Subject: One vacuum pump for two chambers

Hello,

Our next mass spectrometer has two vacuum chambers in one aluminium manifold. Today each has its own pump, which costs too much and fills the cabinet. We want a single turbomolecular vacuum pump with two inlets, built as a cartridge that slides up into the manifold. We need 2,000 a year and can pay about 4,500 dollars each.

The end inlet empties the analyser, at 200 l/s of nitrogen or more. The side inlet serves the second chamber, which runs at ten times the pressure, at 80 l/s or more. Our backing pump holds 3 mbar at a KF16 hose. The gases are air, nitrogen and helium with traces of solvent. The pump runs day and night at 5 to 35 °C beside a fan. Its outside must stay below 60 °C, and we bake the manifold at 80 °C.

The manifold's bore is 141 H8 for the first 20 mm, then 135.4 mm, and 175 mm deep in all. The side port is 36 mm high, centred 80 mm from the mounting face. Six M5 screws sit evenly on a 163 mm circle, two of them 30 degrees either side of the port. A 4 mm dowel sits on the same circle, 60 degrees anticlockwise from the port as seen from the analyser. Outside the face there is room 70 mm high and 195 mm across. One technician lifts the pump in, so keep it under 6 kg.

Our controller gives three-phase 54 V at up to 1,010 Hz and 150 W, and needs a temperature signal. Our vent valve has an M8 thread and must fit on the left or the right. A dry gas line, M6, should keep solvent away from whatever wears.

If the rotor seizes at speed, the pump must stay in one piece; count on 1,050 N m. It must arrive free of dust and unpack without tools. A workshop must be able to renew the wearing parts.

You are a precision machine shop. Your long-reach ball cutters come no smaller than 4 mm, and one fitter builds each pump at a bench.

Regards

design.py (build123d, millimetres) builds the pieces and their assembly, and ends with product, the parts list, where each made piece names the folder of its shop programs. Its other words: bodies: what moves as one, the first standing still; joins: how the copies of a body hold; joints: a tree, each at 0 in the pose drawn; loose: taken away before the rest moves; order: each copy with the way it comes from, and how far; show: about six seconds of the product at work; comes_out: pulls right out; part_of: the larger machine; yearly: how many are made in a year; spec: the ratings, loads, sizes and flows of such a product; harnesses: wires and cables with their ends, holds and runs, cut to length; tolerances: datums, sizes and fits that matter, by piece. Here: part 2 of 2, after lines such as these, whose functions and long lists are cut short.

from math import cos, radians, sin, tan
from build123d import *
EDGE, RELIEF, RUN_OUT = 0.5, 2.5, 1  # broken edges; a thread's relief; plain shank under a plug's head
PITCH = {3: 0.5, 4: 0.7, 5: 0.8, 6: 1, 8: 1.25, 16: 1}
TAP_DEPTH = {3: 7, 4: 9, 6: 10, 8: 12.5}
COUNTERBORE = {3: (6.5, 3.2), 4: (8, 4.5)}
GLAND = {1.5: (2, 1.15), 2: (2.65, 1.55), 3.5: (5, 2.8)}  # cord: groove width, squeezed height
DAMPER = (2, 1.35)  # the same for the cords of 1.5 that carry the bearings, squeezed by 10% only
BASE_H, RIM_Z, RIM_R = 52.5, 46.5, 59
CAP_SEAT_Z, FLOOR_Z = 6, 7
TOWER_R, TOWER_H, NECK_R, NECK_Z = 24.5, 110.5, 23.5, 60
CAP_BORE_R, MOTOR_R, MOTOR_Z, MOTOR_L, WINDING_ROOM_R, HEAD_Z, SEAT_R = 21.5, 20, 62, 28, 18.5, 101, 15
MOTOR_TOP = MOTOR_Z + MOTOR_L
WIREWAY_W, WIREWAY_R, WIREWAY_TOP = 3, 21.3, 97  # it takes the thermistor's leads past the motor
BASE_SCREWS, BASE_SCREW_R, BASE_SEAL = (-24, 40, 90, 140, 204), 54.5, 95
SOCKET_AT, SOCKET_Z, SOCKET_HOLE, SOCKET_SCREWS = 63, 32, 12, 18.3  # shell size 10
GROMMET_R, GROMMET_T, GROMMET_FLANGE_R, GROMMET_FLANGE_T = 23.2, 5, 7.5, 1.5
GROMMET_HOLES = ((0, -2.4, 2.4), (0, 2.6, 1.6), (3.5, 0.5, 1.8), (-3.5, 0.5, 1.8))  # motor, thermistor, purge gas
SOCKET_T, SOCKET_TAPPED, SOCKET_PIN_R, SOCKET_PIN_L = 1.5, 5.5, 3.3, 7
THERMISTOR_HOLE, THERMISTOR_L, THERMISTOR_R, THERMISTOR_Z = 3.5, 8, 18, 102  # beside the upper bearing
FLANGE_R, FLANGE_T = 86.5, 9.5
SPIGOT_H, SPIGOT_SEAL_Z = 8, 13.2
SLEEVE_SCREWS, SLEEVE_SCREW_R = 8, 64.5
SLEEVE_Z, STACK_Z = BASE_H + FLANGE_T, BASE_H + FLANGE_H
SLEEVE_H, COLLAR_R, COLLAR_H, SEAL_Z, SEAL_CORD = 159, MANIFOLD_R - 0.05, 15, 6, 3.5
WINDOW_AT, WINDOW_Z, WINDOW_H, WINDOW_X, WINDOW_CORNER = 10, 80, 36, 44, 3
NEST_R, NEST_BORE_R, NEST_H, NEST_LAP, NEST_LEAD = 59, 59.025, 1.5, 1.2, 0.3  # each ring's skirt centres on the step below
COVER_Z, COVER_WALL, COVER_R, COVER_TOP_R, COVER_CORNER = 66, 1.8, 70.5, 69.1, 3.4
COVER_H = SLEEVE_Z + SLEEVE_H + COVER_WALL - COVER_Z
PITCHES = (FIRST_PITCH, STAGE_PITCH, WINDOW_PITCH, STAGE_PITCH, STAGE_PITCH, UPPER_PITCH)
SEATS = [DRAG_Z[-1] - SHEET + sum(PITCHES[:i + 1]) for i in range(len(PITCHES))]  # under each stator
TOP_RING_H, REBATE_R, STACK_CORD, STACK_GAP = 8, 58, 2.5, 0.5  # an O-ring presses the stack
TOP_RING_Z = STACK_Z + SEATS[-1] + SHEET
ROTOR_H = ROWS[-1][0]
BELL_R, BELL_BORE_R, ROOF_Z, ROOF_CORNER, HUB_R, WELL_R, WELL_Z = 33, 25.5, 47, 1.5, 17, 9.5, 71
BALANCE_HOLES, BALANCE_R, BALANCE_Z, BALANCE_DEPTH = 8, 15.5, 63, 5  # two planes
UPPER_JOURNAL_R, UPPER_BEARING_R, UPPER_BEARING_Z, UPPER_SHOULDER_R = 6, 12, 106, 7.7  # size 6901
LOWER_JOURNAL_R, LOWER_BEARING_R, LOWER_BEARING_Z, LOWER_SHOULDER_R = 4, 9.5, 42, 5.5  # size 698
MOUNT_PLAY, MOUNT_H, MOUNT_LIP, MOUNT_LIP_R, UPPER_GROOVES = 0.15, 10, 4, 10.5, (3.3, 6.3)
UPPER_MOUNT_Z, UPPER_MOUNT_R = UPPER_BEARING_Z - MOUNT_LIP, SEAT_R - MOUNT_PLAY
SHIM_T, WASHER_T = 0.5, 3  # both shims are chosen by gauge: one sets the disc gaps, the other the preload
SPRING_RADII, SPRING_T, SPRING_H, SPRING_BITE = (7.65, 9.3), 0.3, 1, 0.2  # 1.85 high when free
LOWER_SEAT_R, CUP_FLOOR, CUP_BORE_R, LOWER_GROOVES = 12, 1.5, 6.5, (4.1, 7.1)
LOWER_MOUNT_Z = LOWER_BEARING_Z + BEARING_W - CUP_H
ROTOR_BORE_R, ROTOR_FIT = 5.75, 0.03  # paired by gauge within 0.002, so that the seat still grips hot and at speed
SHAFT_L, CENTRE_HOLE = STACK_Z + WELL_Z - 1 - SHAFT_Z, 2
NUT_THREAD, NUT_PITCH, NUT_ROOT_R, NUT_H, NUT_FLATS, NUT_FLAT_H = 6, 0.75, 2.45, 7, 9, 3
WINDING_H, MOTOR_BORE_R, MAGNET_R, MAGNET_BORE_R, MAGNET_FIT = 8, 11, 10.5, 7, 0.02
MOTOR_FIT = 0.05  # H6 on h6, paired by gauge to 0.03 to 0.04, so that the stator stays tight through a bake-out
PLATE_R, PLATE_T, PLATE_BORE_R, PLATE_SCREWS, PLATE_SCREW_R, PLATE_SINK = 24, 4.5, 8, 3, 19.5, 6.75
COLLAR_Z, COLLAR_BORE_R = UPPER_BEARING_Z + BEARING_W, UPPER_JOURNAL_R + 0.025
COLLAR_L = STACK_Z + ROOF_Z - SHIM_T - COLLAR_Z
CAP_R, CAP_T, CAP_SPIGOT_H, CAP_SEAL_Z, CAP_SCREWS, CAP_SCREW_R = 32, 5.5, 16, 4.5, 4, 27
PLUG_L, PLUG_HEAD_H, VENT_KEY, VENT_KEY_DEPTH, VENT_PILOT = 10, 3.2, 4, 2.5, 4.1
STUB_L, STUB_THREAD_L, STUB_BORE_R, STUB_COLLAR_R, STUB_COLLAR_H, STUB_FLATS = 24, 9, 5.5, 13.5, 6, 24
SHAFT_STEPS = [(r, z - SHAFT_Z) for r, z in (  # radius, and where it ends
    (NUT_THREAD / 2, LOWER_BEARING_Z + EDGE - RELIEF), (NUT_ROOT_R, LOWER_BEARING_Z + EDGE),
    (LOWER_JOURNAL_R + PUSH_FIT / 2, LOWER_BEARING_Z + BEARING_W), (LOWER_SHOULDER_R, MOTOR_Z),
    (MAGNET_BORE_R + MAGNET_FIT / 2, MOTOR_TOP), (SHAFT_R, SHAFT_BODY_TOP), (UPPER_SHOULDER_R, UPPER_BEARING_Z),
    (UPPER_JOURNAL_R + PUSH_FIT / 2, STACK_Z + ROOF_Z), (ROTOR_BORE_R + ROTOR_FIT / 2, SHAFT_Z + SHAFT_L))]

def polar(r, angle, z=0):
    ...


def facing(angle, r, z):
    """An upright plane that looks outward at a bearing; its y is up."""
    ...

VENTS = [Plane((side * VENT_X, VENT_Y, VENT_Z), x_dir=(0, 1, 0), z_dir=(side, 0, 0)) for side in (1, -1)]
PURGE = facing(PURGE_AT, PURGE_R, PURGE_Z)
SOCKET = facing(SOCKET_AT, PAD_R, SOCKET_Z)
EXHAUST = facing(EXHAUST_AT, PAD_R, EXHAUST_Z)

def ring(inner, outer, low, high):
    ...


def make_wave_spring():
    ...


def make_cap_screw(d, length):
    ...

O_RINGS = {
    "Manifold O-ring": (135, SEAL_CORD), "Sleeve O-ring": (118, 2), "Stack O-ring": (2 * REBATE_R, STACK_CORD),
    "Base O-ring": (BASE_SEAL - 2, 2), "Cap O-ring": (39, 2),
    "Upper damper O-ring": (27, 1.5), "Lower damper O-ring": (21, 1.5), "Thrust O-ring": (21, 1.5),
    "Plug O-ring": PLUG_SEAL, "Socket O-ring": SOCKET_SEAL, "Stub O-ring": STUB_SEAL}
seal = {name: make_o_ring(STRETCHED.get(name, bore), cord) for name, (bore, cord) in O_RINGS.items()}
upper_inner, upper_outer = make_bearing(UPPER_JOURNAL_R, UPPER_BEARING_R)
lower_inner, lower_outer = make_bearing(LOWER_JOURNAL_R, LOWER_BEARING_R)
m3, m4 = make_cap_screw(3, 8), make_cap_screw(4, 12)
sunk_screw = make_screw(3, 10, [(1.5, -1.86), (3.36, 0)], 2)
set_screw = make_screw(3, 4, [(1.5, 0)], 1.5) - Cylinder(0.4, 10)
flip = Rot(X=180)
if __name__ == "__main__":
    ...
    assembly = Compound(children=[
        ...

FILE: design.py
        Pos(Z=UPPER_BEARING_Z) * upper_outer,  # Upper bearing outer ring-1
        Pos(Z=LOWER_BEARING_Z) * lower_inner,  # Lower bearing inner ring-1
        Pos(Z=LOWER_BEARING_Z) * lower_outer,  # Lower bearing outer ring-1
        Pos(Z=LOWER_BEARING_Z - SPRING_H) * make_wave_spring(),  # Wave spring-1
        Pos(Z=LOWER_MOUNT_Z + CUP_FLOOR) * ring(CUP_BORE_R, LOWER_BEARING_R - 0.05, 0, SHIM_T),  # Spring shim-1
        Pos(Z=COLLAR_Z + COLLAR_L) * ring(UPPER_JOURNAL_R + 0.05, 9, 0, SHIM_T),  # Shim-1
        Pos(Z=STACK_Z + WELL_Z) * ring(3.2, 8.5, 0, WASHER_T),  # Rotor washer-1
        Pos(Z=STACK_Z + WELL_Z + WASHER_T) * (make_cap_screw(6, 12) - Cylinder(0.7, 30)),  # Rotor screw-1
        Pos(BALANCE_R, 0, STACK_Z + ROTOR_H) * set_screw,  # Balance screw-1
        facing(0, HUB_R - 0.2, STACK_Z + BALANCE_Z).location * set_screw,  # Balance screw-2
        *[Pos(polar(BASE_SCREW_R, angle, RIM_Z)) * flip * m4 for angle in BASE_SCREWS],  # Base screw
        *[Pos(Z=BASE_H + COUNTERBORE[4][1]) * at * flip * m4 for at in PolarLocations(SLEEVE_SCREW_R, SLEEVE_SCREWS)],  # Sleeve screw
        *[Pos(Z=CAP_SEAT_Z - CAP_T + COUNTERBORE[3][1]) * at * flip * m3 for at in PolarLocations(CAP_SCREW_R, CAP_SCREWS)],  # Cap screw
        *[SOCKET.offset(SOCKET_T).location * at * make_cap_screw(3, 6) for at in GridLocations(SOCKET_SCREWS, SOCKET_SCREWS, 2, 2)],  # Socket screw
        *[Pos(Z=TOWER_H + PLATE_T) * at * sunk_screw for at in PolarLocations(PLATE_SCREW_R, PLATE_SCREWS)],  # Cover screw
        Pos(Z=SLEEVE_Z + SEAL_Z) * seal["Manifold O-ring"],  # Manifold O-ring-1
        Pos(Z=BASE_H + SPIGOT_SEAL_Z) * seal["Sleeve O-ring"],  # Sleeve O-ring-1
        Pos(Z=TOP_RING_Z + TOP_RING_H + (STACK_GAP - NEST_H) / 2) * seal["Stack O-ring"],  # Stack O-ring-1
        Pos(Z=BASE_H + GLAND[2][1] / 2) * seal["Base O-ring"],  # Base O-ring-1
        Pos(Z=CAP_SEAT_Z + CAP_SEAL_Z) * seal["Cap O-ring"],  # Cap O-ring-1
        *[Pos(Z=UPPER_MOUNT_Z + z) * seal["Upper damper O-ring"] for z in UPPER_GROOVES],  # Upper damper O-ring
        *[Pos(Z=LOWER_MOUNT_Z + z) * seal["Lower damper O-ring"] for z in LOWER_GROOVES],  # Lower damper O-ring
        *[Pos(Z=z) * seal["Thrust O-ring"] for z in (COLLAR_Z + DAMPER[1] / 2, LOWER_MOUNT_Z - DAMPER[1] / 2)],  # Thrust O-ring
        *[port.offset(-GLAND[1.5][1] / 2).location * seal["Plug O-ring"] for port in (*VENTS, PURGE)],  # Plug O-ring
        SOCKET.offset(-GLAND[1.5][1] / 2).location * seal["Socket O-ring"],  # Socket O-ring-1
        EXHAUST.offset(-GLAND[2][1] / 2).location * seal["Stub O-ring"],  # Stub O-ring-1
    ])

ABOVE, BELOW = (0, 0, 1), (0, 0, -1)
LEVELS = ("Lower", "Middle", "Upper")


def made(material, finish, *names, **more):
    return {name: {"folder": name.lower().replace(" ", "_"), "material": material, "finish": finish, **more} for name in names}


def bought(name, material, finish, grams, **more):
    return {"bought": name, "material": material, "finish": finish, "grams": grams, **more}


def thread(male, d, pitch, plane, start, end):
    return {"male": male, "d": d, "pitch": pitch, "from": plane.offset(start).origin, "to": plane.offset(end).origin}


def copies(name, count):
    return [f"{name}-{i + 1}" for i in range(count)]


def put(names, way=ABOVE, travel=30):
    return {"put": [names] if isinstance(names, str) else names, "from": way, "travel": travel}


def stack_steps():
    """Halves slide in from opposite sides; the next ring comes down over the rotor, and its skirt shuts them in."""
    for i, level in enumerate(LEVELS):
        yield put(f"{level} drag half-1", polar(1, 90 * i), 70)
        yield put(f"{level} drag half-2", polar(-1, 90 * i), 70)
    rings = ["Drag housing-1", "Middle spacer-1", "Window spacer-1", "Middle spacer-2", "Middle spacer-3", "Upper spacer-1"]
    halves = [half for level in LEVELS for half in copies(f"{level} stator", 4)]
    for i, spacer in enumerate(rings):
        yield put(spacer, ABOVE, ROTOR_H - SEATS[i] + PITCHES[i] + 30)
        yield put(halves[2 * i], polar(1, 90 * i), 70)
        yield put(halves[2 * i + 1], polar(-1, 90 * i), 70)


def leads(unit, at, pitch, inside, rise, size, amps, wires):
    """A unit's own leads: led out through the tower's open hole, then gripped by its grommet, looped in the wiring room, soldered to the socket."""
    cups = SOCKET.offset(-SOCKET_PIN_L)
    pins = {str(pin): cups.from_local_coords(polar(SOCKET_PIN_R, 60 * (pin - 1))) for _, pin, _ in wires}
    loop = [polar(r, SOCKET_AT - back, SOCKET_Z + rise) for r, back in ((31, 25), (35, 45), (40, 25))]
    return {
        "name": f"{unit[:-2]} leads", "after": unit,
        "ends": {"unit": {"on": unit, "by": "lead", "at": at, "out": BELOW, "row": SOCKET.x_dir, "pitch": pitch},
                 "socket": {"on": "Socket-1", "by": "solder", "at": sum(pins.values(), Vector()) / len(pins), "out": -cups.z_dir, "pins": pins}},
        "holds": {"tower": {"by": "Lead grommet-1", "at": polar(GROMMET_R, SOCKET_AT, SOCKET_Z + rise), "along": cups.z_dir,
                            "after": "Lead grommet-1"}},
        "runs": [["unit", *inside, "tower", 70, *loop, "socket"]],
        "wires": [[net, f"socket.{pin}", f"unit.{i + 1}", f"{size} PTFE {colour}", amps] for i, (net, pin, colour) in enumerate(wires)]}


PLUGS = {"right vent": ("Vent plug-1", VENTS[0], 8), "left vent": ("Vent plug-2", VENTS[1], 8), "purge": ("Purge plug-1", PURGE, 6)}
EXHAUST_MOUTH, COVER_LIFT, CAP_LIFT = EXHAUST.offset(STUB_L), 240, 30
WALL_COPIES = ["Base-1", "Flange-1", "Sleeve-1", "Bottom cap-1", "Exhaust stub-1", "Socket-1", *[plug for plug, _, _ in PLUGS.values()]]
INNER_COPIES = [f"{piece}-1" for piece in (  # one of each piece inside the vacuum wall
    "Rotor", "Rotor screw", "Rotor washer", "Balance screw", "Shaft", "Shaft nut", "Shaft collar", "Shim", "Spring shim", "Wave spring",
    "Motor stator", "Motor rotor", "Thermistor", "Lead grommet", "Bearing cover", "Cover screw",
    "Drag housing", "Middle spacer", "Window spacer", "Upper spacer", "Top ring", *O_RINGS,
    *[f"{level} {piece}" for level in LEVELS for piece in ("stator", "drag half")],
    *[f"{level} bearing {piece}" for level in ("Upper", "Lower") for piece in ("mount", "inner ring", "outer ring")])]

product = {
    "name": "Split-flow turbomolecular cartridge pump",
    "yearly": 2000,
    "part_of": "mass spectrometer",
    "pieces": {
        **made("aluminium A380", "#8b8678 matt metal", "Base", threads=[  # from the O-ring's seat to the room behind
            *[thread(False, 8, PITCH[8], port, -GLAND[1.5][1], -9) for port in VENTS],
            thread(False, 6, PITCH[6], PURGE, -GLAND[1.5][1], -7.2), thread(False, 16, PITCH[16], EXHAUST, -GLAND[2][1], -8)]),
        **made("aluminium 6061-T6", "aluminium", "Flange", "Sleeve", "Bearing cover", "Bottom cap", "Drag housing", "Middle spacer",
               "Window spacer", "Upper spacer", "Top ring", *[f"{level} drag half" for level in LEVELS]),
        **made("aluminium 7075-T6", "aluminium", "Rotor"),
        **made("stainless steel 304", "stainless steel", *[f"{level} stator" for level in LEVELS]),
        **made("stainless steel 17-4PH", "stainless steel", "Shaft", threads=[thread(True, NUT_THREAD, NUT_PITCH, Plane.XY, 0, SHAFT_STEPS[0][1])]),
        **made("stainless steel 303", "stainless steel", "Shaft nut", threads=[thread(False, NUT_THREAD, NUT_PITCH, Plane.XY, 0, NUT_H)]),
        **made("stainless steel 303", "stainless steel", "Shaft collar", "Upper bearing mount", "Lower bearing mount"),
        **made("stainless steel 304", "stainless steel", "Vent plug", threads=[thread(True, 8, PITCH[8], Plane.XY, -RUN_OUT, -PLUG_L)]),
        **made("stainless steel 304", "stainless steel", "Purge plug", threads=[thread(True, 6, PITCH[6], Plane.XY, -RUN_OUT, -PLUG_L)]),
        **made("stainless steel 304", "stainless steel", "Exhaust stub", threads=[thread(True, 16, PITCH[16], Plane.XY, -RUN_OUT, -STUB_THREAD_L)]),
        **made("PP", "clear frosted plastic", "Shipping cover"),
        **made("polyester film", "#c9c9d4 plastic", "Label"),
        **made("rubber FKM", "black rubber", "Lead grommet"),
        "Exhaust cap": bought("protective cap for KF16 flange", "LDPE", "white plastic", 1.4, flexible=True),
        "Socket": bought("hermetic panel socket, shell size 10, 6 pins, 250 V 5 A, pin 1 earthed to the shell", "stainless steel", "stainless steel", 18),
        "Motor stator": bought("frameless motor stator 40 x 28, ground to h6, three-phase, 2 poles, 54 V 150 W 1010 Hz, vacuum potted",
                               "steel and copper", "copper", 240),
        "Motor rotor": bought("frameless motor rotor 21 x 14 x 28, sleeved SmCo magnet, 60600 rpm", "steel", "nickel", 44),  # magnet on a steel hub
        "Thermistor": bought("NTC thermistor 30 kohm, probe 3.4 x 8", "ceramic", "black plastic", 0.3),
        **{f"{level} bearing {which} ring": bought(f"hybrid ceramic ball bearing {size}, P4, C4 clearance, vacuum grease, 75000 rpm",
                                                   "bearing steel", "steel", grams)
           for level, size, grams in (("Upper", "6901, 12 x 24 x 6", 5), ("Lower", "698, 8 x 19 x 6", 3.5))
           for which in ("inner", "outer")},  # balls and cage go with the inner ring
        "Wave spring": bought("wave spring washer for bearing 698, 18.6 x 15.3 x 0.3, 40 N", "spring steel", "bright steel", 0.21, flexible=True),
        "Shim": bought("shim ring 12 x 18 x 0.5, steel, DIN 988", "steel", "steel", 0.55),
        "Spring shim": bought("shim ring 13 x 19 x 0.5, steel, DIN 988", "steel", "steel", 0.58),
        "Balance screw": bought("vented set screw M3 x 4, A4", "stainless steel", "stainless steel", 0.15,
                                threads=[thread(True, 3, PITCH[3], Plane.XY, 0, -4)]),
        "Rotor washer": bought("heavy washer DIN 7349, 6.4 x 17 x 3, stainless", "stainless steel", "stainless steel", 4.6),
        "Rotor screw": bought("vented socket cap screw M6 x 12, A4-80", "stainless steel", "stainless steel", 5.4,
                              threads=[thread(True, 6, PITCH[6], Plane.XY, 0, -12)]),  # tightened to 4 kN; the hot rotor adds 4 more
        "Sleeve screw": {"bought": "ISO4762 M4x12", "finish": "blackened steel", "material": "steel 12.9"},  # for a crash torque of 1050 N m
        **{name: {"bought": size, "finish": "stainless steel", "material": "stainless steel"} for name, size in {
            "Base screw": "ISO4762 M4x12", "Cap screw": "ISO4762 M3x8",
            "Socket screw": "ISO4762 M3x6", "Cover screw": "ISO10642 M3x10"}.items()},
        **{name: {"bought": f"ORING {bore}x{cord}", "material": "rubber FKM", "finish": "black rubber"} for name, (bore, cord) in O_RINGS.items()},
    },
    "bodies": {
        "housing": ["Base-1"],
        "rotor": ["Rotor-1", "Shaft-1", "Shaft nut-1", "Shaft collar-1", "Motor rotor-1", "Shim-1", "Rotor washer-1",
                  "Rotor screw-1", *copies("Balance screw", 2), "Upper bearing inner ring-1", "Lower bearing inner ring-1"],
        "cover": ["Shipping cover-1"], "exhaust cap": ["Exhaust cap-1"], **{f"{name} plug": [copy] for name, (copy, _, _) in PLUGS.items()}},
    "joins": [
        ["Thermistor-1", "Base-1", "glue"], ["Label-1", "Base-1", "glue"],
        ["Lead grommet-1", "Base-1", "press"],  # rubber, pushed in by hand up to its flange
        ["Motor rotor-1", "Shaft-1", "press"],
        ["Motor stator-1", "Base-1", "press"],  # shrunk: the base at 120 C
        ["Rotor-1", "Shaft-1", "press"],  # shrunk: the rotor at 140 C for 20 minutes, its seat chilled to -40 C under dry nitrogen
        *[[screw, "Rotor-1", "glue"] for screw in copies("Balance screw", 2)],  # threaded, with vacuum-grade thread lock
        ["Shaft nut-1", "Shaft-1", "glue"], ["Rotor screw-1", "Shaft-1", "glue"],  # tightened, with the same thread lock
        ["Upper bearing inner ring-1", "Shaft-1", "press"], ["Lower bearing inner ring-1", "Shaft-1", "press"],  # light, then clamped
        ["Upper bearing outer ring-1", "Upper bearing mount-1", "press"]],
    "tolerances": {  # the two shrink fits
        "Rotor": {"features": [{"at": [0, 0, (ROOF_Z + WELL_Z) / 2], "d": 2 * ROTOR_BORE_R, "size": "JS6"}]},
        "Shaft": {"features": [{"at": [0, 0, SHAFT_L - TAP_DEPTH[6]], "d": 2 * ROTOR_BORE_R + ROTOR_FIT, "size": "js6"}]},
        "Base": {"features": [{"at": [0, 0, MOTOR_Z + MOTOR_L / 2], "d": 2 * MOTOR_R - MOTOR_FIT, "size": "H6"}]}},
    "joints": [
        {"name": "spin", "type": "hinge", "on": "housing", "moves": "rotor", "at": [0, 0, UPPER_BEARING_Z], "axis": ABOVE},  # by the motor's field
        {"name": "uncover", "type": "slide", "on": "housing", "moves": "cover", "at": [0, 0, COVER_Z], "axis": ABOVE,
         "range": [0, COVER_LIFT], "loose": True},  # a dust cover: it sticks on the manifold O-ring and seals no vacuum
        {"name": "uncap", "type": "slide", "on": "housing", "moves": "exhaust cap", "at": EXHAUST_MOUTH.origin, "axis": EXHAUST.z_dir,
         "range": [0, CAP_LIFT], "loose": True},  # its lip snaps over the flange's rim
        *[{"name": name, "type": "screw", "on": "housing", "moves": f"{name} plug", "at": port.origin, "axis": port.z_dir,
           "pitch": PITCH[d], "range": [0, 360 * PLUG_L / PITCH[d]], "comes_out": True} for name, (_, port, d) in PLUGS.items()]],
    "harnesses": [
        leads("Motor stator-1", polar(16, SOCKET_AT, MOTOR_Z - WINDING_H), 1.5, [30], GROMMET_HOLES[0][1], "AWG22", 2,
              [("U", 4, "red"), ("V", 5, "black"), ("W", 6, "blue")]),
        leads("Thermistor-1", polar(THERMISTOR_R, SOCKET_AT, THERMISTOR_Z), 0.9,
              [73, *[polar(WIREWAY_R - 0.65, SOCKET_AT, z) for z in (MOTOR_TOP + 1, MOTOR_Z - 1)]],
              GROMMET_HOLES[1][1], "AWG28", 0.001, [("NTC1", 2, "white"), ("NTC2", 3, "grey")])],
    "order": [
        {"put": ["Base-1"]}, put("Thermistor-1"), put("Motor stator-1", BELOW, 105),
        {"put": ["Lead grommet-1"], "path": [9 * SOCKET.z_dir, (0, 0, 35)]},
        put("Socket O-ring-1", SOCKET.z_dir), put("Socket-1", SOCKET.z_dir), put(copies("Socket screw", 4), SOCKET.z_dir),
        *[put(name, port.z_dir) for port, pair in zip((*VENTS, PURGE, EXHAUST), (
            ("Plug O-ring-1", "Vent plug-1"), ("Plug O-ring-2", "Vent plug-2"), ("Plug O-ring-3", "Purge plug-1"),
            ("Stub O-ring-1", "Exhaust stub-1"))) for name in pair],
        {"group": "flange", "steps": [{"put": ["Flange-1"]}, put("Base O-ring-1", BELOW), put("Sleeve O-ring-1")]},
        put("@flange", ABOVE, 70), put(copies("Base screw", len(BASE_SCREWS)), BELOW, 65),
        {"group": "upper bearing", "steps": [
            {"put": ["Upper bearing mount-1"]}, put("Upper damper O-ring-2", BELOW), put("Upper damper O-ring-1", BELOW),
            put(["Upper bearing inner ring-1", "Upper bearing outer ring-1"])]},
        {"group": "spindle", "steps": [  # on the bench, each bearing is pushed on by its inner ring
            {"put": ["Shaft-1"]}, put("Motor rotor-1", BELOW, 85), put(["Lower bearing inner ring-1", "Lower bearing outer ring-1"], BELOW),
            put("Shaft nut-1", BELOW), put("@upper bearing", ABOVE, 45), put("Shaft collar-1", ABOVE, 40)]},
        put("@spindle", ABOVE, 85), put("Thrust O-ring-1", ABOVE, 35), put("Bearing cover-1", ABOVE, 35), put(copies("Cover screw", PLATE_SCREWS)),
        {"group": "lower mount", "steps": [
            {"put": ["Lower bearing mount-1"]}, put("Lower damper O-ring-2"), put("Lower damper O-ring-1", BELOW),
            put("Spring shim-1"), put("Wave spring-1")]},
        {"group": "cap", "steps": [{"put": ["Bottom cap-1"]}, put("Cap O-ring-1", ABOVE, 45), put("Thrust O-ring-2"), put("@lower mount")]},
        put("@cap", BELOW, 55), put(copies("Cap screw", CAP_SCREWS), BELOW),
        put("Shim-1"),  # chosen by the height of the preloaded collar over the flange
        put("Rotor-1", ABOVE, 80), put("Rotor washer-1", ABOVE, 80), put("Rotor screw-1", ABOVE, 90),
        *stack_steps(), put("Top ring-1"), put("Stack O-ring-1"), put("Sleeve-1", ABOVE, 165),
        put(copies("Sleeve screw", SLEEVE_SCREWS), BELOW, 20), put("Manifold O-ring-1", ABOVE, 165),
        put("Balance screw-1"), put("Balance screw-2", (1, 0, 0), 60),  # the whole pump is balanced, through its two inlets
        put("Label-1", (0, -1, 0), 40), put("Exhaust cap-1", EXHAUST.z_dir), put("Shipping cover-1", ABOVE, 165)],
    "show": [{"move": {"uncover": COVER_LIFT, "uncap": CAP_LIFT}, "seconds": 1.5}, {"move": {"spin": 1080}, "seconds": 4, "steady": True},
             {"move": {"left vent": 360}, "seconds": 1}],
    "spec": {
        "size": [2 * FLANGE_R, 2 * FLANGE_R, COVER_Z + COVER_H], "grams": 4700, "volts": 54, "watts": 150, "rpm": 60600,
        "mbar": 1e-7, "bake_c": 80, "range_c": [5, 35], "meets": ["air", "N2", "He"],
        "mates": [["Exhaust stub-1", "KF16 flange", EXHAUST_MOUTH.origin, EXHAUST.z_dir]],
        "vacuum": WALL_COPIES, "wetted": WALL_COPIES + INNER_COPIES,
        "flows": [{"of": "vacuum", "in": inlet, "out": EXHAUST_MOUTH.offset(-4).origin}
                  for inlet in (polar(40, 0, SLEEVE_Z + SLEEVE_H - 3), polar(50, WINDOW_AT + 25, SLEEVE_Z + WINDOW_Z))]},
}
